**Motorised single-axis slide stage for engraving machines**

**Who and why**
- Workshops that run their own engraving machines and pay for their own repairs.
- They need a compact powered axis that moves a table under the tool.

**Performance**
- Effective stroke: 200 mm. Speed: 100 mm/s.
- Payload: 30 kg lying flat, or 15 kg mounted upright with its centre up to 30 mm off the table.
- Lying flat with 30 kg, it pushes 300 N along the travel at full speed, measured at the table face.
- It survives the drive stalling against a jammed workpiece at the table face, in either direction.
- Repeatability: 0.05 mm.
- Life: 1,000 km of travel at working load.

**Size and mass**
- At most 430 mm long, 90 mm wide and 80 mm high, without leads.
- At most 3.5 kg, motor included.

**Must fit**
- NEMA 23 motor face: 38.1 mm pilot, four holes on a 47.14 mm square.
- The host's two-phase stepper driver: 24 V, 3 A.
- Existing fixtures: four M4 screws on 60 × 30 mm.
- A flat machine bed, whose bolt positions differ from machine to machine.

**Environment**
- Indoor workshop with fine engraving dust; temperature swings of 30 °C.
- The host machine encloses the stage and supplies limit switches and the emergency stop.

**Repair**
- Wearing parts should be catalogue items that a workshop can order itself.
- The motor changes with hand tools, without disturbing the guides.
- The drive can be greased without dismantling the stage.

**Business**
- 2,000 a year.
- A middle-priced product: cost matters in every choice, but not at the expense of force or accuracy.
- Processes and suppliers are open.

## Design

**What the loads ask**

At work the table pushes 300 N at 100 mm/s with 30 kg on it. Upright, 15 kg asks 147 N. The hardest case is a stall, where the motor gives all its torque and the structure must hold it either way.

**Turning motor torque into 300 N**

I take a NEMA 23 stepper of 0.9 N m and 3 A, 56 mm long. At speed I count on a third of that torque, 0.3 N m.

- A belt loses at once. Even a small pulley moving 24 mm a turn gives 0.9 × 2π / 0.024 = 236 N at standstill.
- A plain lead screw of 5 mm lead, at 40% efficiency, gives 0.3 × 2π × 0.4 / 0.005 = 151 N.
- A ball screw of 5 mm lead, at 90%, gives 339 N at speed and 1,018 N at standstill. With a 10 mm lead, 300 N would take 0.53 N m at 600 rpm, 59% of the holding torque.

So it is a 16 × 5 ball screw, turning at 1,200 rpm for 100 mm/s. A full step of 1.8° moves the table 0.025 mm. The thread root is 13.1 mm across, which leaves a 12.5 mm shoulder above a 10 mm bearing journal. The stall load for everything else is 1,000 N.

**Everything in one line**

A motor beside the screw would save length, but 57 mm of motor next to an 80 mm stage breaks the 90 mm width. In line, the stage is 10 + 267 + 15 + 28 + 10 + 56 = 386 mm long.

The base is an 80 × 20 mm aluminium profile, 310 mm long. Its slots take T-nuts almost anywhere along its length. The outer plates end 0.5 mm above the floor, so only the base bears on the bed.

**Round shafts or profile rails**

Profile rails on the base would not sag, but they cost more and need straight milled seats along the extrusion. I choose two 12 mm hardened shafts, 56 mm apart and held at their ends. Shafts of 16 mm would sag a third as much, but add 0.44 kg, more than the mass estimate leaves free.

Each shaft carries two 12 × 19 × 28 mm ball bushes in a row. One alone would resist hardly any tipping.

**Keeping the table close to the screw**

Thrust at the table tips the carriage, so table height decides the bush load. With the table 18 mm above the screw, the worst bush in a stall takes 1,000 × 18 / (2 × 28) + 294 / 4 + 294 × 4 / (2 × 28), about 415 N of its 510 N static rating. The last term is there because the table's middle lies 4 mm from the bushes' middle.

A common 48 × 40 mm nut flange sunk in the block spoils this. With its long side upright the table rises to about 25 mm, and the same sum gives 540 N. Capping the stall with a slip coupling would not save it: at work the worst bush would take 339 × 25 / (2 × 28) + 95 = 246 N and last (620 / 246)³ × 50, about 800 km. With its long side flat the bushes move out until the carriage passes 90 mm. I therefore order the nut with a 32 mm square flange, which lies between the bushes. The price is a nut that is not a catalogue item.

The carriage is a milled 6061-T6 block, 80 × 50 × 34 mm. Two cheeks stand 8 mm out behind it, so the rear bushes are held over their whole length. At 58 mm overall it has 267 − 58 = 209 mm between the plates, or 4.5 mm beyond each end of the stroke.

**Holding thrust both ways without shims**

The motor's own bearings should not carry 1,000 N. A double-row angular contact bearing, 10 × 26 × 12 mm, takes thrust both ways in the 15 mm bearing plate. I allow it 1.6 kN, half its static rating. A locknut clamps its inner ring against the screw's shoulder, and a cover clamps its outer ring against a lip.

Bearing rings vary from 11.88 to 12.00 mm in width. The cover's flange therefore stands 0.25 mm off the plate, so the spigot always reaches the ring.

Two 5 mm dowels carry the thrust into the base. Each puts 500 N on a 1.8 mm wall: 500 / (5 × 1.8) = 56 MPa, a third of the profile's yield.

The far end must float. Over 30 °C, steel and aluminium differ by 267 × 11e-6 × 30 = 0.09 mm. The far bearing slides in its seat with 1 mm free behind its circlip, and the shafts have 0.5 mm of room.

**Making 2,000 a year**

Plates, cover and carriage are milled from 6061-T6 bar and black anodised. Casting would need tooling and the same bores would still be machined. In each plate and in the carriage, the bores that set alignment are finished in one clamping. The base is sawn from 6063-T6 profile, and the shafts are cut from ready-ground stock.

Screw and nut, bearings, bushes, coupling and motor are bought. The jaw coupling is rated at 5 N m against 0.9 N m. The motor stands still, so its four leads never flex; they end in a keyed plug.

**Assembly and repair**

1. Dowel and screw the bearing plate to the base.
2. Press the bushes into the carriage, then screw in the nut with its screw. Grease the nut and fit the far bearing.
3. Pass the screw through the bearing plate; fit thrust bearing, locknut, cover and coupling.
4. Place the motor plate, slide the shafts in from the far end to centre it, screw them to it, then tighten it.
5. Fit the end plate, then the motor. Tighten the coupling last.

Both coupling screws are reached through the 28 mm gap, so the motor comes off with one clamp screw and four M4 screws. With motor and coupling off, the cover screws and locknut are reached through the motor plate's 38.2 mm bore, and the thrust bearing comes out that way.

Changing bushes takes longer. The motor covers the shaft screws, so motor and end plate come off, the shafts pull out, and the far bearing must leave the screw before the carriage can.

**Check against the brief**

- **Stroke:** met, 209 mm between stops.
- **300 N at 100 mm/s:** 339 N calculated; torque at speed is to be tested.
- **30 kg flat:** met for strength: while pushing, the worst bush takes 205 N of 510 N, and each shaft bends at 147 × 267 / (4 × 170) = 58 MPa. Sag is the weak spot: at mid-span 0.07 mm if the shaft ends are held rigidly and 0.28 mm if they are free. The buyer must say what the engraving allows; a smaller sag needs thicker shafts or rails.
- **15 kg upright:** bushes take 147 × 48 / (2 × 28) = 126 N; lifting at speed is to be tested. There is no brake, so the load runs down when power is cut. The motor needs a spring-applied brake of well over 147 × 0.005 / 2π = 0.12 N m that closes when power is cut; 430 − 386 = 44 mm are left for it and for any length that the slip coupling adds. Before a motor change, the table must rest on its lower stop.
- **Stall at the table face:** met by calculation above the screw, missed toward the table's sides. More than about 5 mm above the table, or 16 mm to one side, a full stall exceeds the bushes' static rating. A friction slip coupling set to 0.35 N m would cap the thrust at 0.35 × 2π × 0.9 / 0.005 = 396 N, and the worst bush, at the table's edge in a downward stall with 15 kg upright, at √((396 × 18 / 56)² + ((396 + 147) × 40 / 56)²) = 408 N. Pushing 300 N takes 300 × 0.005 / (2π × 0.9) = 0.27 N m, so the coupling's scatter is to be checked, as is its fit in the 28 mm gap.
- **Repeatability:** to be tested at steady temperature. Over 30 °C the screw grows 200 × 12e-6 × 30 = 0.07 mm along the stroke; if 0.05 mm must hold across that swing, the host has to correct for it.
- **Life:** bushes at 339 × 18 / (2 × 28) + 95, about 205 N, give (620 / 205)³ × 50, about 1,400 km, with the push above the screw. At the table's edge √(205² + (339 × 40 / 56)²) = 317 N leaves about 370 km, a miss that needs stronger bushes or more length between them. The nut is to be tested, as shafts that sag leave part of the weight on it.
- **Size:** 386 × 80 × 68.5 mm without brake, slip coupling and cross bars; length and height with them are to be checked.
- **Mass:** to be checked. The estimate is 3.15 kg without brake, slip coupling and cross bars, which must share the remaining 0.35 kg.
- **Motor face, fixtures and supply:** met for the motor, with a 38.2 mm bore, M4 holes on 47.14 mm and 3 A at 24 V; met for fixtures, with M4 holes on 60 × 30 mm, if the fixture screws reach no more than 6.5 mm into the table, which the buyer must confirm. The brake needs two more leads and a 24 V feed that is cut together with the motor's; whether the host has one is to be checked.
- **Bed:** met along the stage; across it, the bed's holes must line up with slots at 20 mm pitch. The plates close the slot ends, so T-nuts must be a drop-in type or go in before the plates. Cross bars with T-slots, screwed under the base first and then bolted from below the bed, would suit other spacings, at some cost in mass. Whether slots and sunk screw heads fit in their 80 − 68.5 = 11.5 mm is to be checked.
- **Temperature:** met for free movement, 0.1 mm of growth against at least 0.5 mm of room.
- **Dust:** to be tested. Nut, bushes and bearings are sealed, but the screw is open.
- **Catalogue wearing parts:** missed for the screw and nut, which are made to order, and for the guide shafts, which are cut and tapped from catalogue shafting; met for bearings, bushes, coupling and motor. Would the buyer accept screw, nut and shafts as spares from our stock?
- **Motor change:** met, with one clamp screw and four M4 screws; the shafts stay in place.
- **Greasing:** met through two holes in the table. A fixture that covers them must come off first, or be drilled to match.
- **Price:** not costed; quotes are needed before release.

The stops have no buffers. A full-speed run into the bearing plate could dent the thrust bearing, so the host's limit switches must work. Buffers for the 4.5 mm beyond each end of the stroke are still to be worked out.

**Not yet safe upright, nor ready for release**

Brake, slip coupling and cross bars are not yet in the model that follows. All three hold up its release, as do the bushes' life at the table's edge, the buffers and the quotes.

design.py (build123d, millimetres) builds the pieces and their assembly, and ends with product, the parts list, where each made piece names the folder of its shop programs. Its other words: bodies: what moves as one, the first standing still; joins: how the copies of a body hold; joints: a tree, each at 0 in the pose drawn; flexible: thin and springy; stops: copies that meet at the end of a range; couples: gears, screws, belts and cables; cables: drawn only; order: each copy with the way it comes from, and how far; show: about six seconds of the product at work; carries: the load of its use; yearly: how many are made in a year; spec: the ratings, loads, sizes and flows of such a product; drives: what moves each axis; tools: tool points with their payload; unit: two parts of one bought reducer or screw; tolerances: datums, sizes and fits that matter, by piece. Part 1 of 2:

FILE: design.py
"""Ball screw slide stage: 16 x 5 screw, two 12 mm guide shafts, 200 mm stroke, NEMA 23 stepper.

The travel runs along y, with the inner face of the end plate at y = 0 and the motor toward +y.
Pieces are built with z along the screw, from the motor toward the end plate, and y upward.
"""

import functools
import math

from build123d import *


# Layout
WIDTH = 80  # base, plates and carriage
AXIS_HEIGHT = 40  # screw and guide shafts, above the floor
SPAN = 267  # from the end plate to the bearing plate
COUPLING_GAP = 28  # from the bearing plate to the motor plate; both clamp screws of the coupling lie in it
CARRIAGE_AT = 93  # from the end plate to the carriage
STROKE = 200  # effective
CORNER = 1  # radius at the corners of plates and carriage
EDGE = 0.4  # their broken edges
LEAD_IN = 0.5  # chamfer at bores and shaft ends
DRILL_POINT = 140

# Metric threads: pitch, clearance hole, and head diameter and key of ISO 4762
PITCH = {2.5: 0.45, 3: 0.5, 4: 0.7, 5: 0.8}
CLEARANCE = {3: 3.4, 4: 4.5, 5: 5.5}
HEAD = {3: 5.5, 4: 7, 5: 8.5}
KEY = {3: 2.5, 4: 3, 5: 4}

# Plates
PLATE_T = 10  # end plate and motor plate
END_PLATE_TOP = 56  # above the floor; the bearing plate ends level with it
MOTOR_PLATE_TOP = 68
BEARING_PLATE_T = 15
PLATE_LIFT = 0.5  # the outer plates end above the floor, so that only the base bears on the host
PLATE_SCREW, PLATE_SCREW_L = 5, 16  # four in each outer plate
PLATE_CBORE_D, PLATE_CBORE_DEPTH = 9.5, 5.5
END_HOLE_D = 12  # in the end plate, on the screw's axis
FLOAT_SEAT_DEPTH, FLOAT_SUNK = 8.5, 0.5  # the far bearing slides in its seat, below the face that stops the carriage
LIP_BORE = 22  # in the bearing plate, in front of the thrust bearing
LIP_T = 1.5
DOWEL_D, DOWEL_L, DOWEL_IN = 5, 16, 10  # ISO 8734: they carry the thrust from the bearing plate into the base
DOWEL_TIGHT_D, DOWEL_SLIP_D, DOWEL_HOLE_DEPTH = 4.98, 5.02, 11  # reamed: tight in the plate, free in the base
DOWEL_DRILL_D, DOWEL_DRILL_DEPTH, DOWEL_LEAD_IN = 4.8, 12, 0.3
FOOT_SCREW, FOOT_SCREW_L, FOOT_CBORE_D = 5, 25, 9  # hold the bearing plate from below

# Base: 20 x 80 profile of the 20 series; its slots take slot 6 T-nuts
CELL = 20
BASE_L = SPAN + BEARING_PLATE_T + COUPLING_GAP
BASE_CORNER, BASE_FILLET = 1.5, 0.4
BASE_WALL = 1.8  # lips, webs and walls
SLOT_W, SLOT_MOUTH = 6.2, 0.5
SLOT_ROOM, SLOT_DEPTH = 11, 6.1
CORE_TAP_DEPTH = 14
CELLS_X = [(k - 1.5) * CELL for k in range(4)]
FOOT_X = [CELLS_X[0], CELLS_X[-1]]
DOWEL_X = [-CELL, CELL]
FOOT_Z = COUPLING_GAP + BEARING_PLATE_T / 2  # from the base's motor end
CORE_POINTS = [(x, CELL / 2 - AXIS_HEIGHT) for x in CELLS_X]  # the core holes, seen from the screw's axis

# Guide shafts: hardened shafting
SHAFT_D, SHAFT_PITCH = 12, 56
SHAFT_PLAY = 0.02  # g6 in H7
SOCKET_DEPTH = 5
SOCKET_ROOM = 0.5  # behind the shaft in the end plate
SHAFT_L = BASE_L + 2 * SOCKET_DEPTH
SHAFT_SCREW, SHAFT_SCREW_L = 5, 16  # ISO 10642, from behind the motor plate
SHAFT_SCREW_HEAD, SHAFT_SCREW_SUNK = 11.2, 0.2
SHAFT_TAP_DEPTH, SHAFT_DRILL_DEPTH = 14, 17
SHAFT_POINTS = [(-SHAFT_PITCH / 2, 0), (SHAFT_PITCH / 2, 0)]

# Compact ball bush KH1228 with two seals, 620 N dynamic and 510 N static; two in a row on each shaft
BUSH_D, BUSH_L, BUSH_PLAY, BUSH_RIM = 19, 28, 0.04, 0.8
BUSH_SEAL_D, BUSH_SEAL_DEPTH = 15.5, 0.6

# Carriage
CARRIAGE_L = 50
TABLE_Y, BELLY_Y = 18, -16  # its top and underside, from the screw's axis; the top leaves room for blind threads over the bushes
TABLE_SCREW, TABLE_PITCH_X, TABLE_PITCH_Z = 4, 60, 30
TABLE_TAP_DEPTH, TABLE_DRILL_DEPTH = 6.5, 7.7  # blind, with a floor over the bushes
OIL_PITCH, OIL_Z = 15, 8  # holes over the nut's grease ports, from the motor side
FLAG_SCREW, FLAG_Y = 3, 10  # a hole in each side, for the flag of the host's limit switch
FLAG_TAP_DEPTH, FLAG_DRILL_DEPTH = 5, 6
SHAFT_HOLE_D = 14  # in the front face
BUSH_SEAT_D, BUSH_SHOULDER = BUSH_D - 0.02, 1  # the bushes' drawn cups are a press fit, up to a shoulder at the front
BUSH_SUNK = 1  # the rear bushes end inside their seats
BUSH_SEAT_L = 2 * BUSH_L + BUSH_SUNK
POCKET_W, POCKET_R, POCKET_DEPTH = 33, 4.5, 11  # takes the nut's flange, and is open below
POCKET_LEAD_IN = 0.3  # it runs on round the ends of the cheeks
CHEEK_L = BUSH_SHOULDER + BUSH_SEAT_L - CARRIAGE_L  # two cheeks continue the seats all round the rear bushes, and stop the carriage
CHEEK_D = SHAFT_PITCH - POCKET_W  # flush with the pocket's walls; their rims stand out behind the plain block
CHEEK_FLANK = 30  # from the upright
NUT_BORE_DEPTH, SCREW_HOLE_D = 44, 20
NUT_SCREW, NUT_SCREW_L = 4, 14
NUT_TAP_DEPTH, NUT_DRILL_DEPTH = 10.5, 13
CARRIAGE_H = TABLE_Y - BELLY_Y
TABLE_POINTS = [(i * TABLE_PITCH_X / 2, (CARRIAGE_L + k * TABLE_PITCH_Z) / 2) for i in (-1, 1) for k in (-1, 1)]
OIL_X = [-OIL_PITCH / 2, OIL_PITCH / 2]

# Ball bearings: bore, outside, width, outside of the inner ring, outside of the seal
BEARING_3000 = (10, 26, 12, 14.5, 22)  # double-row angular contact, at the driven end
BEARING_6900 = (10, 22, 6, 13.8, 19)  # at the far end
BEARING_608 = (8, 22, 7, 12.5, 19)  # in the motor
JOURNAL_D, SEAT_D, BEARING_W = BEARING_6900[:3]
FIXED_SEAT_D, FIXED_W = BEARING_3000[1:3]  # H7
FIXED_SEAT_DEPTH = BEARING_PLATE_T - LIP_T
BEARING_STACK = LIP_T + FIXED_W

# Bearing cover: its spigot clamps the thrust bearing's outer ring against the lip
COVER_W, COVER_H, COVER_T, COVER_R = 36, 28, 3, 3
COVER_NIP = 0.25  # the flange stands off the plate, so that the spigot also meets the narrowest ring of ISO 492
NIP_BAND = 0.03  # plus or minus, on the spigot's length and on the seat's depth
SPIGOT_PLAY, SPIGOT_LEAD_IN = 0.1, 0.3
COVER_SCREW, COVER_SCREW_L, COVER_PITCH_X, COVER_PITCH_Y = 3, 8, 29, 18
COVER_TAP_DEPTH, COVER_DRILL_DEPTH = 6.5, 8
SPIGOT_D, SPIGOT_L = FIXED_SEAT_D - SPIGOT_PLAY, FIXED_SEAT_DEPTH - FIXED_W + COVER_NIP
COVER_POINTS = [(i * COVER_PITCH_X / 2, k * COVER_PITCH_Y / 2) for i, k in ((1, 1), (-1, 1), (-1, -1), (1, -1))]

# Ball screw 16 x 5, right hand, rolled, C7
SCREW_D, LEAD = 16, 5
BALL_D, BALL_CIRCLE, TRACK_R = 3.175, 16.4, 1.65
COLLAR_D, COLLAR_L = 12.5, 1  # shoulders that touch the inner rings only
FAR_JOURNAL_L = 8
CLIP_T, CLIP_GROOVE_D, CLIP_GROOVE_W = 1, 9.6, 1.1  # DIN 471 10 x 1
CLIP_BACK, CLIP_LUG, CLIP_LUG_W, CLIP_GAP, CLIP_HOLE = 1.8, 3.3, 3, 2.4, 1.5
LOCK_PITCH, RELIEF_D, RELIEF_W = 1, 8.6, 1.5  # M10 x 1 for the locknut
DRIVE_D, DRIVE_L = 8, 8.5  # coupling journal

# Ball nut with three circuits, made to order: its flange is square, to lie between the bushes
NUT_D, NUT_L, NUT_BORE = 28, 42, 16.6
NUT_PLAY = 0.02  # g6 in H7
FLANGE_W, FLANGE_T, FLANGE_R, FLANGE_PITCH = 32, 10, 4, 25
FLANGE_CBORE_D, FLANGE_CBORE_DEPTH = 7.5, 4.5
PORT_PLUG, PORT_PLUG_L, PORT_DEPTH, OIL_D = 3, 6, 4.5, 2  # two grease ports, each shut by a set screw on its seat
PORT_Z = OIL_Z - POCKET_DEPTH
WIPER_D, WIPER_T = 22, 4
WIPER_SCREW, WIPER_SCREW_L, WIPER_DIMPLE = 2.5, 3, 0.8
WIPER_Z = [WIPER_T / 2 - FLANGE_T, NUT_L - FLANGE_T - WIPER_T / 2]
CIRCUITS, CIRCUIT_BALLS, FIRST_CIRCUIT_Z = 3, 16, 7
DEFLECTOR_D, RETURN_ANGLE, RETURN_LIFT = 12, 36, 1.8
FLANGE_POINTS = [(i * FLANGE_PITCH / 2, k * FLANGE_PITCH / 2) for i, k in ((1, 1), (-1, 1), (-1, -1), (1, -1))]

# Locknut: thin nut ISO 4035, drawn up tight on the thrust bearing's inner ring
LOCKNUT_FLATS, LOCKNUT_T = 16, 5
THREAD_OUT = 0.5  # the thread ends beyond the nut, and the coupling stops on its end
JOURNAL_L = BEARING_STACK + LOCKNUT_T + THREAD_OUT

# Jaw coupling 25 x 26, bores 8 H7
HUB_D, HUB_T, HUB_LEAD_IN = 25, 8.5, 0.3
JAW_L, JAW_BORE, JAW_ANGLE, JAW_GAP = 8, 14, 45, 1
SLIT_W = 1
CLAMP_SCREW, CLAMP_SCREW_L, CLAMP_X, CLAMP_SEAT, CLAMP_CBORE_D = 3, 10, 8, 3.5, 6
SPIDER_D, SPIDER_CORE, SPIDER_BORE = 24.6, 13.6, 8.6
SPIDER_DRAFT, SPIDER_PRELOAD = 1, 0.1  # each flank is crowned and presses on its jaw
COUPLING_L = 2 * HUB_T + JAW_L + JAW_GAP

# Stepper motor; pilot and hole square are those of NEMA 23
MOTOR_W, MOTOR_L = 57, 56
MOTOR_FLANGE_T, MOTOR_FLANGE_R, FRONT_CAP_L, REAR_CAP_L = 5, 4, 13, 10
MOTOR_SIDE, MOTOR_STEP, MOTOR_ROUND = 36, 42, 1.2  # flat of each side, and the step in each corner
MOTOR_HOLE_PITCH, MOTOR_HOLE_D = 47.14, 5.2
PILOT_D, PILOT_H, PILOT_BORE = 38.1, 1.6, 38.2
MOTOR_SHAFT_L, MOTOR_FLAT, MOTOR_FLAT_L = 21, 0.5, 15
MOTOR_SCREW, MOTOR_SCREW_L = 4, 14
STACK_L = MOTOR_L - FRONT_CAP_L - REAR_CAP_L
STACK_MID = -FRONT_CAP_L - STACK_L / 2
MOTOR_POINTS = [(i * MOTOR_HOLE_PITCH / 2, k * MOTOR_HOLE_PITCH / 2) for i, k in ((1, 1), (-1, 1), (-1, -1), (1, -1))]

# Inside the motor
ROTOR_D, ROTOR_L, AIR_GAP, MAGNET_D, MAGNET_T = 34, 31, 0.15, 31, 2
ROTOR_TEETH, TOOTH_GAP, TOOTH_DEPTH, ROTOR_COLLAR_D = 50, 1.1, 0.8, 11
POLES, POLE_W, POLE_TEETH, SHOE_R, SHOE_GAP, YOKE_R = 8, 5, 5, 19, 2.6, 24
LINER_T, COIL_T = 0.5, 3.5
COIL_ROOM_D, COIL_ROOM_DEPTH, BEARING_BOSS_D = 50, 5, 28
MOTOR_BEARING_Z = [-7.5, -53.5]
WAVE_D, WAVE_BORE, WAVE_H, WAVE_T = 21.6, 17.8, 1, 0.3
TIE_SCREW, TIE_SCREW_L, TIE_SEAT_Z = 3, 45, -52.5
TIE_POINTS = [(14.5, 24.5), (-24.5, 14.5), (-14.5, -24.5), (24.5, -14.5)]

# Lead outlet, leads and plug
OUTLET_W, OUTLET_L, OUTLET_H, OUTLET_WALL = 14, 9, 3.4, 0.8
OUTLET_Z = REAR_CAP_L / 2 - MOTOR_L
BOARD_T, WIRE_D, WIRE_PITCH = 0.8, 1.5, 1.7
PLUG_W, PLUG_L, PLUG_H, PLUG_PITCH = 15.8, 13, 6.4, 3.96  # VH housing
WIRE_COLOURS = ["black", "green", "red", "blue"]

# Stations along the travel
NUT_Y = CARRIAGE_AT + CARRIAGE_L - POCKET_DEPTH
COVER_Y = SPAN + BEARING_PLATE_T + COVER_NIP
HUB_Y = SPAN + JOURNAL_L
MOTOR_Y = BASE_L + PLATE_T
PLUG_X, PLUG_Y = WIDTH / 2 - PLUG_L, MOTOR_Y + MOTOR_L - PLUG_W / 2  # the plug lies beside the motor, within the base's width

LOW = (Align.CENTER, Align.CENTER, Align.MIN)
HIGH = (Align.CENTER, Align.CENTER, Align.MAX)


def tap_drill(d):
    return d - PITCH[d]


def point_length(d):
    """Height of a drill's cone."""
    return d / 2 / math.tan(math.radians(DRILL_POINT / 2))


def turned(*profile):
    """A solid of revolution about z, from (diameter, z) corners."""
    with BuildPart() as solid:
        with BuildSketch(Plane.XZ):
            Polygon(*[(d / 2, z) for d, z in profile], align=None)
        revolve(axis=Axis.Z)
    return solid.part


def bore(d, depth, lead_in=LEAD_IN):
    """The room of a flat-bottomed bore with a chamfered mouth, from z = 0 downward."""
    return turned((0, 0), (d + 2 * lead_in, 0), (d, -lead_in), (d, -depth), (0, -depth))


def drilled_hole(d, depth):
    """The room of a blind hole that ends in the drill's point, from z = 0 downward."""
    return turned((0, 0), (d, 0), (d, -depth), (0, -depth - point_length(d)))


def tapped_hole(d, depth, drilled, flat=False):
    """The room of a blind tapped hole, from z = 0 downward; it ends in the drill's point, or flat."""
    core = tap_drill(d)
    return turned((0, 0), (d, 0), (d, -depth), (core, -depth), (core, -drilled), (0, -drilled - (0 if flat else point_length(core))))


def underside(z=0):
    """A work plane on a face that looks toward -z."""
    return Plane(origin=(0, 0, z), x_dir=(1, 0, 0), z_dir=(0, 0, -1))


def entering(at, facing):
    """The place of a hole or screw head at a point on a face that looks the given way."""
    return Plane(origin=at, z_dir=facing).location


def plate_blank(bottom, top, thickness):
    """A plate of the stage's width between two heights above the floor, with the screw's axis as origin."""
    with BuildPart() as plate:
        with BuildSketch():
            with Locations((0, (bottom + top) / 2 - AXIS_HEIGHT)):
                RectangleRounded(WIDTH, top - bottom, CORNER)
        extrude(amount=thickness)
        chamfer(plate.edges().group_by(Axis.Z)[0] + plate.edges().group_by(Axis.Z)[-1], EDGE)
    return plate.part


# ---------------------------------------------------------------- made pieces


def base_section():
    """The profile: ten T-slots, four core holes and three hollows."""
    face, core = CELL / 2, CELL / 2 - SLOT_DEPTH
    lip, web = face - BASE_WALL, BASE_WALL / math.sqrt(2)
    slot = [(SLOT_W / 2 + SLOT_MOUTH, face), (SLOT_W / 2, face - SLOT_MOUTH), (SLOT_W / 2, lip),
            (SLOT_ROOM / 2, lip), (SLOT_ROOM / 2, SLOT_ROOM / 2 + web), (core - web, core)]
    slot = [(-x, y) for x, y in slot] + slot[::-1]
    neck = face - SLOT_ROOM / 2 - BASE_WALL
    hollow = [(face - core, core - web), (neck, face - neck - web), (neck, lip)]
    hollow += [(-x, y) for x, y in hollow[::-1]]
    hollow += [(-x, -y) for x, y in hollow]
    with BuildSketch() as section:
        Rectangle(WIDTH, CELL)
        fillet(section.vertices(), BASE_CORNER)
        with Locations(*[Location((x, 0), turn) for x in CELLS_X for turn in (0, 180)],
                       Location((CELLS_X[0], 0), 90), Location((CELLS_X[-1], 0), -90)):
            Polygon(*slot, align=None, mode=Mode.SUBTRACT)
        with GridLocations(CELL, 0, len(CELLS_X) - 1, 1):
            Polygon(*hollow, align=None, mode=Mode.SUBTRACT)
        fillet([v for v in section.vertices() if abs(v.X) < WIDTH / 2 - BASE_CORNER - 0.1 or abs(v.Y) < face - BASE_CORNER - 0.1], BASE_FILLET)
        with Locations(*[(x, 0) for x in CELLS_X]):
            Circle(tap_drill(PLATE_SCREW) / 2, mode=Mode.SUBTRACT)
    return section.sketch


def make_base():
    with BuildPart() as base:
        extrude(base_section(), amount=BASE_L)
        with Locations(Plane.XY.offset(BASE_L), underside()):  # core holes, tapped at both ends
            with Locations(*[(x, 0) for x in CELLS_X]):
                Cylinder(PLATE_SCREW / 2, CORE_TAP_DEPTH, align=HIGH, mode=Mode.SUBTRACT)
        with Locations(*[entering((x, -CELL / 2, FOOT_Z), (0, -1, 0)) for x in FOOT_X]):  # for the bearing plate's screws
            CounterBoreHole(CLEARANCE[FOOT_SCREW] / 2, FOOT_CBORE_D / 2, SLOT_DEPTH, CELL)
        with Locations(*[entering((x, -CELL / 2, FOOT_Z), (0, -1, 0)) for x in DOWEL_X]):  # for its dowels, through both walls
            Hole(DOWEL_SLIP_D / 2, CELL)
    return base.part


def make_end_plate():
    """z = 0 is the inner face."""
    with BuildPart() as plate:
        add(plate_blank(PLATE_LIFT, END_PLATE_TOP, PLATE_T))
        with Locations(underside()):
            add(bore(SEAT_D, FLOAT_SEAT_DEPTH), mode=Mode.SUBTRACT)
            with Locations(*SHAFT_POINTS):
                add(bore(SHAFT_D, SOCKET_DEPTH + SOCKET_ROOM), mode=Mode.SUBTRACT)
        with Locations(Plane.XY.offset(PLATE_T)):
            add(bore(END_HOLE_D, PLATE_T, EDGE), mode=Mode.SUBTRACT)
            with Locations(*CORE_POINTS):
                CounterBoreHole(CLEARANCE[PLATE_SCREW] / 2, PLATE_CBORE_D / 2, PLATE_CBORE_DEPTH, PLATE_T)
    return plate.part


def make_bearing_plate():
    """z = 0 is the face toward the motor."""
    sole = CELL - AXIS_HEIGHT
    with BuildPart() as plate:
        add(plate_blank(CELL, END_PLATE_TOP, BEARING_PLATE_T))
        with Locations(Plane.XY.offset(BEARING_PLATE_T)):
            add(bore(LIP_BORE, BEARING_PLATE_T, EDGE), mode=Mode.SUBTRACT)
        with Locations(underside()):
            add(bore(FIXED_SEAT_D, FIXED_SEAT_DEPTH), mode=Mode.SUBTRACT)
            with Locations(*COVER_POINTS):
                add(tapped_hole(COVER_SCREW, COVER_TAP_DEPTH, COVER_DRILL_DEPTH), mode=Mode.SUBTRACT)
        with Locations(underside(), Plane.XY.offset(BEARING_PLATE_T)):
            with Locations(*SHAFT_POINTS):
                add(bore(SHAFT_D, BEARING_PLATE_T), mode=Mode.SUBTRACT)
        with Locations(*[entering((x, sole, BEARING_PLATE_T / 2), (0, -1, 0)) for x in FOOT_X]):  # tapped through to the shaft holes
            Cylinder(FOOT_SCREW / 2, -sole, align=HIGH, mode=Mode.SUBTRACT)
        with Locations(*[entering((x, sole, BEARING_PLATE_T / 2), (0, -1, 0)) for x in DOWEL_X]):
            add(drilled_hole(DOWEL_DRILL_D, DOWEL_DRILL_DEPTH), mode=Mode.SUBTRACT)
            add(bore(DOWEL_TIGHT_D, DOWEL_HOLE_DEPTH, DOWEL_LEAD_IN), mode=Mode.SUBTRACT)
    return plate.part


def make_bearing_cover():
    """z = 0 is the face toward the bearing plate; the spigot stands on it."""
    with BuildPart() as cover:
        Cylinder(SPIGOT_D / 2, SPIGOT_L, align=LOW)
        chamfer(cover.edges().sort_by(Axis.Z)[-1], SPIGOT_LEAD_IN)
        with BuildSketch():
            RectangleRounded(COVER_W, COVER_H, COVER_R)
        extrude(amount=-COVER_T)
        chamfer(cover.edges().group_by(Axis.Z)[0], EDGE)
        with Locations(underside(-COVER_T)):
            add(bore(LIP_BORE, COVER_T + SPIGOT_L, EDGE), mode=Mode.SUBTRACT)
        with Locations(*COVER_POINTS):
            Hole(CLEARANCE[COVER_SCREW] / 2)
    return cover.part


def make_motor_plate():
    """z = 0 is the face that carries the motor: NEMA 23, pilot 38.1 and holes on a 47.14 square."""
    with BuildPart() as plate:
        add(plate_blank(PLATE_LIFT, MOTOR_PLATE_TOP, PLATE_T))
        with Locations(Plane.XY.offset(PLATE_T)):
            add(bore(PILOT_BORE, PLATE_T), mode=Mode.SUBTRACT)
            with Locations(*SHAFT_POINTS):
                add(bore(SHAFT_D, SOCKET_DEPTH), mode=Mode.SUBTRACT)
            with Locations(*MOTOR_POINTS):
                Hole(MOTOR_SCREW / 2)
        with Locations(underside()):
            add(bore(PILOT_BORE, PLATE_T), mode=Mode.SUBTRACT)
            with Locations(*SHAFT_POINTS):
                CounterSinkHole(CLEARANCE[SHAFT_SCREW] / 2, SHAFT_SCREW_HEAD / 2 + SHAFT_SCREW_SUNK, PLATE_T, 90)
        with Locations(*[entering((x, y, 0), (0, 0, -1)) for x, y in CORE_POINTS]):
            CounterBoreHole(CLEARANCE[PLATE_SCREW] / 2, PLATE_CBORE_D / 2, PLATE_CBORE_DEPTH, PLATE_T)
    return plate.part


def pocket_outline():
    """The pocket for the nut's flange; it runs out through the underside."""
    with BuildSketch() as outline:
        with Locations((0, POCKET_W / 2)):
            RectangleRounded(POCKET_W, 2 * POCKET_W, POCKET_R, align=(Align.CENTER, Align.MAX))
    return outline.sketch


def cheek_outlines():
    """Each cheek is round above its shaft; below, its outer flank slants inward and runs out through the underside."""
    with BuildSketch() as outlines:
        with BuildLine():
            crown = CenterArc(SHAFT_POINTS[1], CHEEK_D / 2, -CHEEK_FLANK, 180 + CHEEK_FLANK)
            flank = PolarLine(crown @ 0, CHEEK_D, -90 - CHEEK_FLANK)
            wall = PolarLine(crown @ 1, CHEEK_D, -90)
            Line(flank @ 1, wall @ 1)
        make_face()
        mirror(about=Plane.YZ)
    return outlines.sketch


def make_carriage():
    """z = 0 is the face toward the motor; the cheeks stand on it."""
    with BuildPart() as carriage:
        with BuildSketch(Plane.XZ.offset(-TABLE_Y)):
            with Locations((0, (CARRIAGE_L - CHEEK_L) / 2)):
                RectangleRounded(WIDTH, CARRIAGE_L + CHEEK_L, CORNER)
        extrude(amount=CARRIAGE_H)
        chamfer(carriage.edges().group_by(Axis.Y)[0] + carriage.edges().group_by(Axis.Y)[-1], EDGE)
        with BuildSketch():  # the motor side is cut back round the cheeks
            Rectangle(2 * WIDTH, WIDTH)
            add(cheek_outlines(), mode=Mode.SUBTRACT)
        extrude(amount=-CHEEK_L, mode=Mode.SUBTRACT)
        rear_edges = carriage.edges().filter_by_position(Axis.Z, -EDGE / 2, EDGE / 2)
        chamfer([edge for edge in rear_edges if edge.center().Y > TABLE_Y - EDGE or abs(edge.center().X) > WIDTH / 2 - EDGE], EDGE)
        extrude(Plane.XY.offset(-CHEEK_L) * pocket_outline(), amount=CHEEK_L + POCKET_DEPTH, mode=Mode.SUBTRACT)
        chamfer([edge for edge in carriage.edges().group_by(Axis.Z)[0] if edge.center().Y > BELLY_Y + 2 * EDGE], POCKET_LEAD_IN)
        with Locations(underside(-CHEEK_L)):  # seats of the bushes
            with Locations(*SHAFT_POINTS):
                add(bore(BUSH_SEAT_D, BUSH_SEAT_L, EDGE), mode=Mode.SUBTRACT)
        with Locations(underside(POCKET_DEPTH)):
            add(bore(NUT_D, NUT_BORE_DEPTH - POCKET_DEPTH, EDGE), mode=Mode.SUBTRACT)
            with Locations(*FLANGE_POINTS):
                add(tapped_hole(NUT_SCREW, NUT_TAP_DEPTH, NUT_DRILL_DEPTH), mode=Mode.SUBTRACT)
        with Locations(Plane.XY.offset(CARRIAGE_L)):  # the screw and the shafts pass here
            add(bore(SCREW_HOLE_D, CARRIAGE_L), mode=Mode.SUBTRACT)
            with Locations(*SHAFT_POINTS):
                add(bore(SHAFT_HOLE_D, CARRIAGE_L, EDGE), mode=Mode.SUBTRACT)
        with Locations(*[entering((x, TABLE_Y, z), (0, 1, 0)) for x, z in TABLE_POINTS]):
            add(tapped_hole(TABLE_SCREW, TABLE_TAP_DEPTH, TABLE_DRILL_DEPTH, flat=True), mode=Mode.SUBTRACT)
        with Locations(*[entering((x, TABLE_Y, OIL_Z), (0, 1, 0)) for x in OIL_X]):  # the nut's plugs stand in these
            Cylinder(CLEARANCE[PORT_PLUG] / 2, TABLE_Y, align=HIGH, mode=Mode.SUBTRACT)
        with Locations(*[entering((side * WIDTH / 2, FLAG_Y, CARRIAGE_L / 2), (side, 0, 0)) for side in (-1, 1)]):
            add(tapped_hole(FLAG_SCREW, FLAG_TAP_DEPTH, FLAG_DRILL_DEPTH), mode=Mode.SUBTRACT)
    return carriage.part


def make_guide_shaft():
    """z = 0 is the tapped end, at the motor plate."""
    with BuildPart() as shaft:
        Cylinder((SHAFT_D - SHAFT_PLAY) / 2, SHAFT_L, align=LOW)
        chamfer(shaft.edges().filter_by(GeomType.CIRCLE), LEAD_IN)
        with Locations(underside()):
            add(tapped_hole(SHAFT_SCREW, SHAFT_TAP_DEPTH, SHAFT_DRILL_DEPTH), mode=Mode.SUBTRACT)
    return shaft.part


# ---------------------------------------------------------------- jaw coupling, bought


def sector(radius, angle):
    """A wedge about +y that reaches past the given radius."""
    reach = radius * 1.2
    half = reach * math.tan(math.radians(angle / 2))
    return [(0, 0), (half, reach), (-half, reach)]


def make_coupling_hub():
    """z = 0 is the back; the two jaws stand on the y axis, and the slit lies toward +x."""
    with BuildPart() as hub:
        Cylinder(HUB_D / 2, HUB_T + JAW_L, align=LOW)
        chamfer(hub.edges().filter_by(GeomType.CIRCLE), LEAD_IN)
        with BuildSketch(Plane.XY.offset(HUB_T)):  # all but the jaws is cut away
            Circle(HUB_D)
            with PolarLocations(0, 2):
                Polygon(*sector(HUB_D / 2, JAW_ANGLE), align=None, mode=Mode.SUBTRACT)
            Circle(JAW_BORE / 2)
        extrude(amount=JAW_L, mode=Mode.SUBTRACT)
        with Locations(underside()):
            add(bore(DRIVE_D, HUB_T, HUB_LEAD_IN), mode=Mode.SUBTRACT)
        Box(HUB_D, SLIT_W, HUB_T, align=(Align.MIN, Align.CENTER, Align.MIN), mode=Mode.SUBTRACT)
        with Locations(entering((CLAMP_X, CLAMP_SEAT, HUB_T / 2), (0, 1, 0))):  # clamp screw: seat, clearance, thread
            Cylinder(CLAMP_CBORE_D / 2, HUB_D, align=LOW, mode=Mode.SUBTRACT)
            Cylinder(CLEARANCE[CLAMP_SCREW] / 2, CLAMP_SEAT, align=HIGH, mode=Mode.SUBTRACT)
            Cylinder(CLAMP_SCREW / 2, HUB_D, align=HIGH, mode=Mode.SUBTRACT)
    return hub.part


def make_coupling_spider():
    """Four legs between the jaws, drafted both ways from the middle plane."""
    with BuildPart() as spider:
        with BuildSketch():
            Circle(SPIDER_D / 2)
            with PolarLocations(0, 4, JAW_ANGLE):
                with Locations((0, SPIDER_PRELOAD / math.sin(math.radians(JAW_ANGLE / 2)))):
                    Polygon(*sector(HUB_D / 2, JAW_ANGLE), align=None, mode=Mode.SUBTRACT)
            Circle(SPIDER_CORE / 2)
        extrude(amount=JAW_L / 2, both=True, taper=SPIDER_DRAFT)
        chamfer(spider.edges().group_by(Axis.Z)[0] + spider.edges().group_by(Axis.Z)[-1], LEAD_IN)
        mouth = SPIDER_BORE + JAW_L * math.tan(math.radians(SPIDER_DRAFT))
        add(turned((0, -JAW_L / 2), (mouth, -JAW_L / 2), (SPIDER_BORE, 0), (mouth, JAW_L / 2), (0, JAW_L / 2)), mode=Mode.SUBTRACT)
    return spider.part


# ---------------------------------------------------------------- ball screw and nut, bought as a matched set


@functools.cache
def track_turn():
    """One turn of the ball track, starting on +x at z = 0."""
    with BuildPart() as turn:
        with BuildSketch(Plane.XZ):
            with Locations((BALL_CIRCLE / 2, 0)):
                Circle(TRACK_R)
        sweep(path=Helix(LEAD, LEAD, BALL_CIRCLE / 2, mode=Mode.PRIVATE), is_frenet=True)
    return turn.part


def track_places(first, last, nut_z):
    """Where the turns lie that cover z from first to last, for a nut whose flange seats at nut_z."""
    start = first - LEAD + (nut_z + FIRST_CIRCUIT_Z + LEAD * 3 / 4 - first) % LEAD - LEAD
    return [Location((0, 0, start + k * LEAD), (0, 0, 90)) for k in range(math.ceil((last + TRACK_R - start) / LEAD))]


def make_ball_screw():
    """z = 0 lies in the bearing plate's front face; the shoulder for the thrust bearing is behind the lip."""
    far_shoulder, relief, drive_end = SPAN + FLOAT_SUNK, -BEARING_STACK, -JOURNAL_L - DRIVE_L
    groove, far_end = far_shoulder + BEARING_W, far_shoulder + FAR_JOURNAL_L
    with BuildPart() as screw:
        with Locations((0, 0, COLLAR_L)):
            Cylinder(SCREW_D / 2, SPAN - 2 * COLLAR_L, align=LOW)
        chamfer(screw.edges().filter_by(GeomType.CIRCLE), 2 * LEAD_IN)
        with Locations(*track_places(0, SPAN, SPAN - NUT_Y)):
            add(track_turn(), mode=Mode.SUBTRACT)
        add(turned((0, drive_end), (DRIVE_D - 2 * LEAD_IN, drive_end), (DRIVE_D, drive_end + LEAD_IN), (DRIVE_D, -JOURNAL_L),
                   (JOURNAL_D - 2 * LEAD_IN, -JOURNAL_L), (JOURNAL_D, LEAD_IN - JOURNAL_L), (JOURNAL_D, relief), (RELIEF_D, relief),
                   (RELIEF_D, relief + RELIEF_W), (JOURNAL_D, relief + RELIEF_W), (JOURNAL_D, -LIP_T), (COLLAR_D, -LIP_T),
                   (COLLAR_D, COLLAR_L), (0, COLLAR_L)))
        add(turned((0, SPAN - COLLAR_L), (COLLAR_D, SPAN - COLLAR_L), (COLLAR_D, far_shoulder), (JOURNAL_D, far_shoulder), (JOURNAL_D, groove),
                   (CLIP_GROOVE_D, groove), (CLIP_GROOVE_D, groove + CLIP_GROOVE_W), (JOURNAL_D, groove + CLIP_GROOVE_W),
                   (JOURNAL_D, far_end - 0.3), (JOURNAL_D - 0.6, far_end), (0, far_end)))
    return screw.part


def circuit_places():
    """The circuits follow each other by a lead and a third, so that their deflectors stand 120 degrees apart."""
    return [Location((0, 0, FIRST_CIRCUIT_Z + k * LEAD * (1 + 1 / CIRCUITS)), (0, 0, 360 * k / CIRCUITS)) for k in range(CIRCUITS)]


def ball_centre(angle):
    """A point of one closed circuit. The deflector, on +x, lifts the balls over the crest and back by one lead."""
    angle = (angle + 180) % 360 - 180
    across = max(-1, min(1, angle / RETURN_ANGLE)) * math.pi / 2
    radius = BALL_CIRCLE / 2 + RETURN_LIFT * math.cos(across)
    return Vector(radius * math.cos(math.radians(angle)), radius * math.sin(math.radians(angle)), LEAD * (angle / 360 - math.sin(across) / 2))


def make_ball_nut():
    """z = 0 is the seat of the flange; the body points to +z."""
    with BuildPart() as nut:
        with BuildSketch():
            RectangleRounded(FLANGE_W, FLANGE_W, FLANGE_R)
        extrude(amount=-FLANGE_T)
        Cylinder((NUT_D - NUT_PLAY) / 2, NUT_L - FLANGE_T, align=LOW)
        chamfer(nut.edges().group_by(Axis.Z)[-1], LEAD_IN)
        Hole(NUT_BORE / 2)
        with Locations(*[entering((x, y, -FLANGE_T), (0, 0, -1)) for x, y in FLANGE_POINTS]):
            CounterBoreHole(CLEARANCE[NUT_SCREW] / 2, FLANGE_CBORE_D / 2, FLANGE_CBORE_DEPTH, FLANGE_T)
        with Locations(*track_places(-FLANGE_T, NUT_L - FLANGE_T, 0)):
            add(track_turn(), mode=Mode.SUBTRACT)
        with Locations(*[(0, 0, z) for z in WIPER_Z]):  # seats of the wipers, and their set screws
            Cylinder(WIPER_D / 2, WIPER_T, mode=Mode.SUBTRACT)
            with Locations(entering((0, 0, 0), (0, 1, 0))):
                Cylinder(WIPER_SCREW / 2, NUT_D, align=LOW, mode=Mode.SUBTRACT)
        with Locations(*[place * entering((0, 0, 0), (1, 0, 0)) for place in circuit_places()]):  # windows of the deflectors
            Cylinder(DEFLECTOR_D / 2, NUT_D, align=LOW, mode=Mode.SUBTRACT)
        with Locations(*[entering((x, FLANGE_W / 2, PORT_Z), (0, 1, 0)) for x in OIL_X]):  # grease ports
            Cylinder(PORT_PLUG / 2, PORT_DEPTH, align=HIGH, mode=Mode.SUBTRACT)
            Cylinder(OIL_D / 2, FLANGE_W / 2, align=HIGH, mode=Mode.SUBTRACT)
    return nut.part


def make_nut_balls():
    """One circuit, with a ball in the middle of the return."""
    path = Spline(*[ball_centre(angle) for angle in range(0, 360, 4)], periodic=True)
    with BuildPart() as balls:
        with Locations(*[path @ (k / CIRCUIT_BALLS) for k in range(CIRCUIT_BALLS)]):
            Sphere(BALL_D / 2)
    return balls.part


def make_nut_deflector():
    """A round plug with an S-shaped channel, about the axis of its circuit."""
    channel = Spline(*[ball_centre(RETURN_ANGLE * k / 3) for k in (-5, -3, -1.5, 0, 1.5, 3, 5)])
    with BuildPart() as plug:
        with Locations(entering((0, 0, 0), (1, 0, 0))):
            Cylinder(DEFLECTOR_D / 2, NUT_D, align=LOW)
        Cylinder(NUT_D / 2 - 0.2, 2 * DEFLECTOR_D, mode=Mode.INTERSECT)
        Cylinder(NUT_BORE / 2, 2 * DEFLECTOR_D, mode=Mode.SUBTRACT)
        with BuildSketch(Plane(origin=channel @ 0, z_dir=channel % 0)):
            Circle(TRACK_R + 0.1)
        sweep(path=channel, mode=Mode.SUBTRACT)
    return plug.part


def make_nut_wiper():
    with BuildPart() as wiper:
        Cylinder(WIPER_D / 2, WIPER_T)
        Hole(SCREW_D / 2 + 0.1)
        with Locations(entering((0, WIPER_D / 2 - WIPER_DIMPLE, 0), (0, 1, 0))):  # the set screw's tip sits in this
            Cylinder(WIPER_SCREW / 2, WIPER_SCREW_L, align=LOW, mode=Mode.SUBTRACT)
    return wiper.part


# ---------------------------------------------------------------- stepper motor, bought; z = 0 is the face of its flange


def motor_outline():
    """The square body, with two steps in each corner that clear the mounting screws."""
    with BuildSketch() as outline:
        Rectangle(MOTOR_W, MOTOR_SIDE)
        Rectangle(MOTOR_SIDE, MOTOR_W)
        Rectangle(MOTOR_STEP, MOTOR_STEP)
        fillet(outline.vertices(), MOTOR_ROUND)
    return outline.sketch


def make_motor_front_cap():
    with BuildPart() as cap:
        extrude(motor_outline(), amount=-FRONT_CAP_L)
        with BuildSketch():
            RectangleRounded(MOTOR_W, MOTOR_W, MOTOR_FLANGE_R)
            with Locations(*MOTOR_POINTS):
                Circle(MOTOR_HOLE_D / 2, mode=Mode.SUBTRACT)
        extrude(amount=-MOTOR_FLANGE_T)
        Cylinder(PILOT_D / 2, PILOT_H, align=LOW)
        chamfer(cap.edges().group_by(Axis.Z)[-1], EDGE)
        Hole(ROTOR_COLLAR_D / 2)
        with Locations((0, 0, -FRONT_CAP_L)):
            Cylinder(COIL_ROOM_D / 2, COIL_ROOM_DEPTH, align=LOW, mode=Mode.SUBTRACT)
            with Locations(*TIE_POINTS):
                Cylinder(TIE_SCREW / 2, FRONT_CAP_L - MOTOR_FLANGE_T, align=LOW, mode=Mode.SUBTRACT)
        with Locations((0, 0, MOTOR_BEARING_Z[0] + BEARING_608[2])):
            Cylinder(BEARING_608[1] / 2, FRONT_CAP_L, align=HIGH, mode=Mode.SUBTRACT)
            Cylinder(BEARING_608[4] / 2, 2 * LEAD_IN, mode=Mode.SUBTRACT)
    return cap.part


def make_motor_rear_cap():
    joint = REAR_CAP_L - MOTOR_L
    with BuildPart() as cap:
        extrude(Plane.XY.offset(joint) * motor_outline(), amount=-REAR_CAP_L)
        with BuildSketch(Plane.XY.offset(joint)):  # room for the coils' ends, and their way out to the lead board
            Circle(COIL_ROOM_D / 2)
            Rectangle(MOTOR_W, OUTLET_W / 3, align=(Align.MAX, Align.CENTER))
            Circle(BEARING_BOSS_D / 2, mode=Mode.SUBTRACT)
        extrude(amount=-COIL_ROOM_DEPTH, mode=Mode.SUBTRACT)
        with Locations((0, 0, MOTOR_BEARING_Z[1] - WAVE_H)):
            Cylinder(BEARING_608[1] / 2, REAR_CAP_L, align=LOW, mode=Mode.SUBTRACT)
        with Locations(*[entering((x, y, -MOTOR_L), (0, 0, -1)) for x, y in TIE_POINTS]):
            CounterBoreHole(TIE_SCREW / 2 + 0.1, HEAD[TIE_SCREW] / 2 + 0.1, MOTOR_L + TIE_SEAT_Z, REAR_CAP_L)
    return cap.part


def make_motor_stator():
    """The laminated stack, with eight toothed poles."""
    radius = ROTOR_D / 2 + AIR_GAP
    tooth = 360 / ROTOR_TEETH
    with BuildPart() as stator:
        with BuildSketch(Plane.XY.offset(STACK_MID)):
            add(motor_outline())
            RegularPolygon(YOKE_R, POLES, major_radius=False, rotation=180 / POLES, mode=Mode.SUBTRACT)
            Circle(SHOE_R)
            with PolarLocations(SHOE_R, POLES, 180 / POLES):
                Rectangle(YOKE_R - SHOE_R, SHOE_GAP, mode=Mode.SUBTRACT)
            with PolarLocations(0, POLES):
                Rectangle(YOKE_R + 1, POLE_W, align=(Align.MIN, Align.CENTER))
            Circle(radius, mode=Mode.SUBTRACT)
            with PolarLocations(0, POLES):
                with PolarLocations(radius, POLE_TEETH - 1, -tooth * (POLE_TEETH - 2) / 2, tooth * (POLE_TEETH - 1)):
                    Rectangle(2 * TOOTH_DEPTH, TOOTH_GAP, mode=Mode.SUBTRACT)
            with Locations(*TIE_POINTS):
                Circle(TIE_SCREW / 2 + 0.1, mode=Mode.SUBTRACT)
        extrude(amount=STACK_L / 2, both=True)
    return stator.part


def pole_wrap(inner, outer, start, end):
    """A band round the pole on +x, between two distances from its iron and two radii."""
    with BuildPart() as band:
        with BuildSketch(Plane.YZ.offset(start)):
            with Locations((0, STACK_MID)):
                RectangleRounded(POLE_W + 2 * outer, STACK_L + 2 * outer, outer)
                Rectangle(POLE_W + 2 * inner, STACK_L + 2 * inner, mode=Mode.SUBTRACT)
        extrude(amount=end - start)
    return band.part


def make_motor_insulator():
    with BuildPart() as insulator:
        with PolarLocations(0, POLES):
            add(pole_wrap(0, 2 * LINER_T, SHOE_R, YOKE_R))
            add(pole_wrap(0, LINER_T + COIL_T, SHOE_R, SHOE_R + LINER_T))
    return insulator.part


def make_motor_windings():
    with BuildPart() as windings:
        with PolarLocations(0, POLES):
            add(pole_wrap(2 * LINER_T, LINER_T + COIL_T, SHOE_R + LINER_T, YOKE_R - LINER_T))
    return windings.part


def make_motor_rotor():
    """The shaft, with two toothed halves that are offset by half a tooth, and the magnet between them."""
    with BuildPart() as rotor:
        with Locations((0, 0, MOTOR_BEARING_Z[1])):
            Cylinder(DRIVE_D / 2, MOTOR_SHAFT_L - MOTOR_BEARING_Z[1], align=LOW)
        chamfer(rotor.edges().group_by(Axis.Z)[-1], LEAD_IN)
        with Locations((0, DRIVE_D / 2 - MOTOR_FLAT, MOTOR_SHAFT_L)):
            Box(DRIVE_D, DRIVE_D, MOTOR_FLAT_L, align=(Align.CENTER, Align.MIN, Align.MAX), mode=Mode.SUBTRACT)
        with Locations((0, 0, MOTOR_BEARING_Z[0])):
            Cylinder(ROTOR_COLLAR_D / 2, MOTOR_BEARING_Z[0] - MOTOR_BEARING_Z[1] - BEARING_608[2], align=HIGH)
        with Locations((0, 0, STACK_MID)):
            Cylinder(MAGNET_D / 2, MAGNET_T)
        for way in (-1, 1):
            with BuildSketch(Plane.XY.offset(STACK_MID + way * MAGNET_T / 2)):
                Circle(ROTOR_D / 2)
                with PolarLocations(ROTOR_D / 2, ROTOR_TEETH, way * 90 / ROTOR_TEETH):
                    Rectangle(2 * TOOTH_DEPTH, TOOTH_GAP, mode=Mode.SUBTRACT)
            extrude(amount=way * (ROTOR_L - MAGNET_T) / 2)
    return rotor.part


def make_motor_wave_washer():
    # At its working height: three crests bear on the bearing and three on the cap
    with BuildPart() as washer:
        with Locations((0, 0, WAVE_H / 2)):
            Cylinder(WAVE_D / 2, WAVE_T)
        for align, turn in ((LOW, 0), (HIGH, 60)):
            with Locations((0, 0, WAVE_H / 2)):
                with PolarLocations((WAVE_D + WAVE_BORE) / 4, 3, turn):
                    Cylinder((WAVE_D - WAVE_BORE) / 5, WAVE_H / 2, align=align)
        Hole(WAVE_BORE / 2)
    return washer.part


def make_motor_outlet():
    """The cover over the lead board; z = 0 lies on the side of the rear cap, and the leads leave toward -y."""
    with BuildPart() as outlet:
        Box(OUTLET_L, OUTLET_W, OUTLET_H, align=LOW)
        fillet(outlet.edges().group_by(Axis.Z)[-1], OUTLET_WALL)
        with Locations((0, -OUTLET_WALL)):
            Box(OUTLET_L - 2 * OUTLET_WALL, OUTLET_W, OUTLET_H - OUTLET_WALL, align=LOW, mode=Mode.SUBTRACT)
    return outlet.part


def make_motor_lead_board():
    """Four solder pads, where the coils' ends meet the leads."""
    with BuildPart() as board:
        Box(OUTLET_L - 2 * OUTLET_WALL, OUTLET_W - 2 * OUTLET_WALL, BOARD_T, align=LOW)
        with GridLocations(WIRE_PITCH, 0, len(WIRE_COLOURS), 1):
            Box(WIRE_D - 0.3, OUTLET_W / 4, BOARD_T + WIRE_D, align=(Align.CENTER, Align.MIN, Align.MIN))
    return board.part


def make_motor_plug():
    """A keyed four-pole housing; the leads enter at x = 0."""
    with BuildPart() as plug:
        Box(PLUG_L, PLUG_W, PLUG_H, align=(Align.MIN, Align.CENTER, Align.MIN))
        with Locations((PLUG_L, 0, PLUG_H)):  # the latch, which also keys it
            Box(PLUG_L - 2, 2 * PLUG_PITCH, 2, align=(Align.MAX, Align.CENTER, Align.MIN))
        for x, d in ((0, WIRE_D + 0.2), (PLUG_L, 1.6)):
            with Locations(*[entering((x, (k - 1.5) * PLUG_PITCH, PLUG_H / 2), (1, 0, 0)) for k in range(len(WIRE_COLOURS))]):
                Cylinder(d / 2, PLUG_L / 2, mode=Mode.SUBTRACT)
    return plug.part


# ---------------------------------------------------------------- standard parts


def make_ball_bush():
    # Drawn cup, cage, balls and seals as one solid
    with BuildPart() as bush:
        Cylinder(BUSH_D / 2, BUSH_L, align=LOW)
        fillet(bush.edges().filter_by(GeomType.CIRCLE), BUSH_RIM)
        with Locations(underside(), Plane.XY.offset(BUSH_L)):  # the lip seals lie a little inside the cup
            Cylinder(BUSH_SEAL_D / 2, BUSH_SEAL_DEPTH, align=HIGH, mode=Mode.SUBTRACT)
        Hole((SHAFT_D + BUSH_PLAY) / 2)
    return bush.part


def make_bearing_inner(size):
    inside, _, width, shoulder, _ = size
    with BuildPart() as ring:
        Cylinder(shoulder / 2, width, align=LOW)
        Hole(inside / 2)
    return ring.part


def make_bearing_outer(size):
    # The outer ring, the balls and the two seals as one solid
    _, outside, width, shoulder, seal = size
    with BuildPart() as ring:
        Cylinder(outside / 2, width, align=LOW)
        chamfer(ring.edges().filter_by(GeomType.CIRCLE), 0.3)
        with Locations(underside(), Plane.XY.offset(width)):
            Cylinder(seal / 2, 0.3, align=HIGH, mode=Mode.SUBTRACT)
        Hole(shoulder / 2 + 0.05)
    return ring.part

def make_circlip():
    inner = CLIP_GROOVE_D / 2
    across = (CLIP_GAP + CLIP_LUG_W) / 2
    with BuildPart() as clip:
        with BuildSketch():
            with Locations((0, 0.2 * CLIP_BACK)):
                Circle(inner + 0.8 * CLIP_BACK)  # it thins toward the lugs
            with Locations((-across, -0.6 * inner), (across, -0.6 * inner)):
                Rectangle(CLIP_LUG_W, inner + CLIP_LUG, align=(Align.CENTER, Align.MAX))
            Circle(inner + CLIP_LUG, mode=Mode.INTERSECT)
            Circle(inner, mode=Mode.SUBTRACT)
            Rectangle(CLIP_GAP, inner + 2 * CLIP_LUG, align=(Align.CENTER, Align.MAX), mode=Mode.SUBTRACT)
            down = math.sqrt((inner + CLIP_LUG - CLIP_HOLE) ** 2 - across**2)
            with Locations((-across, -down), (across, -down)):
                Circle(CLIP_HOLE / 2, mode=Mode.SUBTRACT)
        extrude(amount=CLIP_T)
    return clip.part


def make_dowel():
    """ISO 8734; the end at z = 0 goes in first."""
    lead_in = 0.16 * DOWEL_D
    with BuildPart() as dowel:
        add(turned((0, 0), (DOWEL_D - 2 * lead_in * math.tan(math.radians(15)), 0), (DOWEL_D, lead_in), (DOWEL_D, DOWEL_L), (0, DOWEL_L)))
        fillet(dowel.edges().sort_by(Axis.Z)[-1], EDGE)
    return dowel.part


def key_socket(flats, top, depth):
    with BuildPart() as socket:
        with BuildSketch(Plane.XY.offset(top)):
            RegularPolygon(flats / 2, 6, major_radius=False)
        extrude(amount=-depth)
    return socket.part


def make_cap_screw(d, length):
    """ISO 4762."""
    tip = 0.12 * d
    with BuildPart() as screw:
        add(turned((0, -length), (d - 2 * tip, -length), (d, tip - length), (d, 0), (HEAD[d], 0), (HEAD[d], 0.9 * d), (HEAD[d] - 0.16 * d, d), (0, d)))
        add(key_socket(KEY[d], d, 0.55 * d), mode=Mode.SUBTRACT)
    return screw.part


def make_shaft_screw():
    """ISO 10642."""
    d, length = SHAFT_SCREW, SHAFT_SCREW_L
    with BuildPart() as screw:
        add(turned((0, -length), (d - 2 * LEAD_IN, -length), (d, LEAD_IN - length), (d, (d - SHAFT_SCREW_HEAD) / 2), (SHAFT_SCREW_HEAD, 0), (0, 0)))
        add(key_socket(0.6 * d, 0, 0.44 * d), mode=Mode.SUBTRACT)
    return screw.part


def set_screw_tip(d):
    return 0.76 * d


def make_set_screw(d, length):
    """ISO 4026."""
    with BuildPart() as screw:
        add(turned((0, -length), (set_screw_tip(d), -length), (d, (d - set_screw_tip(d)) / 2 - length), (d, 0), (0, 0)))
        add(key_socket(d / 2, 0, 0.39 * length), mode=Mode.SUBTRACT)
    return screw.part


def make_locknut():
    """ISO 4035."""
    with BuildPart() as nut:
        with BuildSketch():
            RegularPolygon(LOCKNUT_FLATS / 2, 6, major_radius=False)
        extrude(amount=LOCKNUT_T)
        tip = LOCKNUT_FLATS + LOCKNUT_T / math.tan(math.radians(30))
        add(turned((0, 0), (LOCKNUT_FLATS, 0), (tip, LOCKNUT_T / 2), (LOCKNUT_FLATS, LOCKNUT_T), (0, LOCKNUT_T)), mode=Mode.INTERSECT)
        Hole(JOURNAL_D / 2)
    return nut.part


# ---------------------------------------------------------------- assembly


def station(y, x=0, above=0):
    """A piece's place along the travel, on the screw's axis or beside it."""
    return Location((x, y, AXIS_HEIGHT + above), (90, 0, 0))


def copies(piece, count=1):
    return [f"{piece}-{k + 1}" for k in range(count)]


def lead(k):
    """From its pad down the motor's side, and under the motor to the plug."""
    x, y = -MOTOR_W / 2 - BOARD_T - WIRE_D / 2 - 0.1, MOTOR_Y - OUTLET_Z
    near, far, low = y + (k - 1.5) * WIRE_PITCH, PLUG_Y + (k - 1.5) * PLUG_PITCH, PLUG_H / 2
    corner = AXIS_HEIGHT - MOTOR_SIDE / 2
    return [["frame", [x, near, AXIS_HEIGHT], [0, 0, -1]], ["frame", [x, near, corner + 2], [0, 0, -1]],
            ["frame", [x + corner, near, low], [1, 0, 0]], ["frame", [PLUG_X - PLUG_L / 2, far, low], [1, 0, 0]],
            ["frame", [PLUG_X + PLUG_L / 4, far, low], [1, 0, 0]]]


if __name__ == "__main__":
    FLIP = Rot(0, 180, 0)
    at_base = station(BASE_L, above=CELL / 2 - AXIS_HEIGHT)
    at_carriage, at_nut, at_motor = station(CARRIAGE_AT + CARRIAGE_L), station(NUT_Y), station(MOTOR_Y)
    at_hubs = [station(HUB_Y) * FLIP, station(HUB_Y + COUPLING_L) * Rot(0, 0, 90)]
    at_fixed, at_floating = station(SPAN + BEARING_STACK), station(-FLOAT_SUNK)
    at_outlet = at_motor * Location((-MOTOR_W / 2, 0, OUTLET_Z), (0, -90, 0))

    shaft, hub, bush = make_guide_shaft(), make_coupling_hub(), make_ball_bush()
    motor_inner, motor_outer = make_bearing_inner(BEARING_608), make_bearing_outer(BEARING_608)
    balls, deflector, wiper = make_nut_balls(), make_nut_deflector(), make_nut_wiper()
    plate_screw, foot_screw = make_cap_screw(PLATE_SCREW, PLATE_SCREW_L), make_cap_screw(FOOT_SCREW, FOOT_SCREW_L)
    nut_screw, motor_screw = make_cap_screw(NUT_SCREW, NUT_SCREW_L), make_cap_screw(MOTOR_SCREW, MOTOR_SCREW_L)
    clamp_screw, tie_screw = make_cap_screw(CLAMP_SCREW, CLAMP_SCREW_L), make_cap_screw(TIE_SCREW, TIE_SCREW_L)
    shaft_screw, port_plug = make_shaft_screw(), make_set_screw(PORT_PLUG, PORT_PLUG_L)
    wiper_screw, dowel = make_set_screw(WIPER_SCREW, WIPER_SCREW_L), make_dowel()
    cover_screw = make_cap_screw(COVER_SCREW, COVER_SCREW_L)

    assembly = Compound(children=[
        at_base * make_base(),  # Base-1
        station(0) * make_end_plate(),  # End plate-1
        station(SPAN + BEARING_PLATE_T) * make_bearing_plate(),  # Bearing plate-1
        at_motor * make_motor_plate(),  # Motor plate-1
        *[station(BASE_L + SOCKET_DEPTH, x) * shaft for x, _ in SHAFT_POINTS],  # Guide shaft
        *[station(PLATE_CBORE_DEPTH - PLATE_T, x, y) * plate_screw for x, y in CORE_POINTS],  # Plate screw
        *[station(MOTOR_Y - PLATE_CBORE_DEPTH, x, y) * FLIP * plate_screw for x, y in CORE_POINTS],  # Plate screw
        *[at_base * entering((x, SLOT_DEPTH - CELL / 2, FOOT_Z), (0, -1, 0)) * foot_screw for x in FOOT_X],  # Foot screw
        *[at_base * entering((x, CELL / 2 + DOWEL_IN, FOOT_Z), (0, -1, 0)) * dowel for x in DOWEL_X],  # Dowel
        *[station(MOTOR_Y - SHAFT_SCREW_SUNK, x) * FLIP * shaft_screw for x, _ in SHAFT_POINTS],  # Shaft screw
        at_carriage * make_carriage(),  # Carriage-1
        *[station(CARRIAGE_AT + BUSH_SHOULDER + k * BUSH_L, x) * bush for k in (1, 2) for x, _ in SHAFT_POINTS],  # Ball bush
        station(SPAN) * make_ball_screw(),  # Ball screw-1
        at_nut * make_ball_nut(),  # Ball nut-1
        *[at_nut * place * balls for place in circuit_places()],  # Nut balls
        *[at_nut * place * deflector for place in circuit_places()],  # Nut deflector
        *[at_nut * Pos(0, 0, z) * wiper for z in WIPER_Z],  # Nut wiper
        *[at_nut * entering((0, WIPER_D / 2 - WIPER_DIMPLE + WIPER_SCREW_L, z), (0, 1, 0)) * wiper_screw for z in WIPER_Z],  # Wiper screw
        *[station(NUT_Y + FLANGE_T - FLANGE_CBORE_DEPTH, x, y) * FLIP * nut_screw for x, y in FLANGE_POINTS],  # Flange screw
        *[at_nut * entering((x, FLANGE_W / 2 - PORT_DEPTH + PORT_PLUG_L, PORT_Z), (0, 1, 0)) * port_plug for x in OIL_X],  # Grease plug
        at_fixed * make_bearing_outer(BEARING_3000),  # Thrust bearing outer ring-1
        at_fixed * make_bearing_inner(BEARING_3000),  # Thrust bearing inner ring-1
        station(COVER_Y) * make_bearing_cover(),  # Bearing cover-1
        *[station(COVER_Y + COVER_T, x, y) * FLIP * cover_screw for x, y in COVER_POINTS],  # Cover screw
        at_fixed * FLIP * make_locknut(),  # Locknut-1
        at_floating * make_bearing_outer(BEARING_6900),  # Bearing outer ring-1
        at_floating * make_bearing_inner(BEARING_6900),  # Bearing inner ring-1
        station(-FLOAT_SUNK - BEARING_W) * make_circlip(),  # Circlip-1
        *[place * hub for place in at_hubs],  # Coupling hub
        *[place * entering((CLAMP_X, CLAMP_SEAT, HUB_T / 2), (0, 1, 0)) * clamp_screw for place in at_hubs],  # Clamp screw
        station(HUB_Y + COUPLING_L / 2) * Rot(0, 0, JAW_ANGLE) * make_coupling_spider(),  # Coupling spider-1
        at_motor * make_motor_front_cap(),  # Motor front cap-1
        at_motor * make_motor_stator(),  # Motor stator-1
        at_motor * make_motor_rear_cap(),  # Motor rear cap-1
        at_motor * make_motor_insulator(),  # Motor insulator-1
        at_motor * make_motor_windings(),  # Motor windings-1
        at_motor * make_motor_rotor(),  # Motor rotor-1
        *[at_motor * Pos(0, 0, z) * motor_outer for z in MOTOR_BEARING_Z],  # Motor bearing outer ring
        *[at_motor * Pos(0, 0, z) * motor_inner for z in MOTOR_BEARING_Z],  # Motor bearing inner ring
        at_motor * Pos(0, 0, MOTOR_BEARING_Z[1] - WAVE_H) * make_motor_wave_washer(),  # Motor wave washer-1
        *[at_motor * Pos(x, y, TIE_SEAT_Z) * FLIP * tie_screw for x, y in TIE_POINTS],  # Motor tie screw
        at_outlet * make_motor_lead_board(),  # Motor lead board-1
        at_outlet * make_motor_outlet(),  # Motor outlet-1
        Pos(PLUG_X, PLUG_Y, 0) * make_motor_plug(),  # Motor plug-1
        *[station(MOTOR_Y + MOTOR_FLANGE_T, x, y) * FLIP * motor_screw for x, y in MOTOR_POINTS],  # Motor screw
    ])

MOTOR = "NEMA 23 stepper motor, 57 x 56, D shaft 8, 0.9 N m, 3 A, 24 V"
BALL_SCREW = f"ball screw and nut {SCREW_D} x {LEAD}, C7, three circuits, ends machined, square flange"
THRUST_BEARING = "double-row angular contact ball bearing 3000-2RS, 10 x 26 x 12, clearance C2, 5.7 kN, 3.25 kN static"
JAW_COUPLING = f"jaw coupling {HUB_D} x {COUPLING_L:g}, clamp hubs, bores {DRIVE_D} and {DRIVE_D}, 5 N m"
BLACK_ANODISED = "#26282b anodised aluminium"
MOTOR_CASE = ["Motor front cap-1", "Motor stator-1", "Motor rear cap-1", "Motor insulator-1", "Motor windings-1", "Motor wave washer-1",
              "Motor lead board-1", "Motor outlet-1", *copies("Motor bearing outer ring", 2), *copies("Motor tie screw", 4)]
MOTOR_ROTOR = ["Motor rotor-1", *copies("Motor bearing inner ring", 2)]
NUT = ["Ball nut-1", *copies("Nut balls", CIRCUITS), *copies("Nut deflector", CIRCUITS), *copies("Nut wiper", 2), *copies("Wiper screw", 2)]
COUPLING = [*copies("Coupling hub", 2), *copies("Clamp screw", 2), "Coupling spider-1"]
BUSHES = copies("Ball bush", 4)
TRAVEL = [-CARRIAGE_AT, SPAN - CARRIAGE_L - CHEEK_L - CARRIAGE_AT]  # from plate to plate
OVERRUN = (TRAVEL[1] - TRAVEL[0] - STROKE) / 2  # beyond each end of the effective stroke
TABLE_MIDDLE = [0, CARRIAGE_AT + CARRIAGE_L / 2, AXIS_HEIGHT + TABLE_Y]
MOTOR_SIDE_WAY, FAR_SIDE_WAY = [0, 1, 0], [0, -1, 0]
STALL_THRUST = 1000


def thread(male, d, pitch, start, end):
    return {"male": male, "d": d, "pitch": pitch, "from": list(start), "to": list(end)}


def steel_screw(standard, d, length):
    return {"bought": f"{standard} M{d}x{length}", "finish": "blackened steel"}
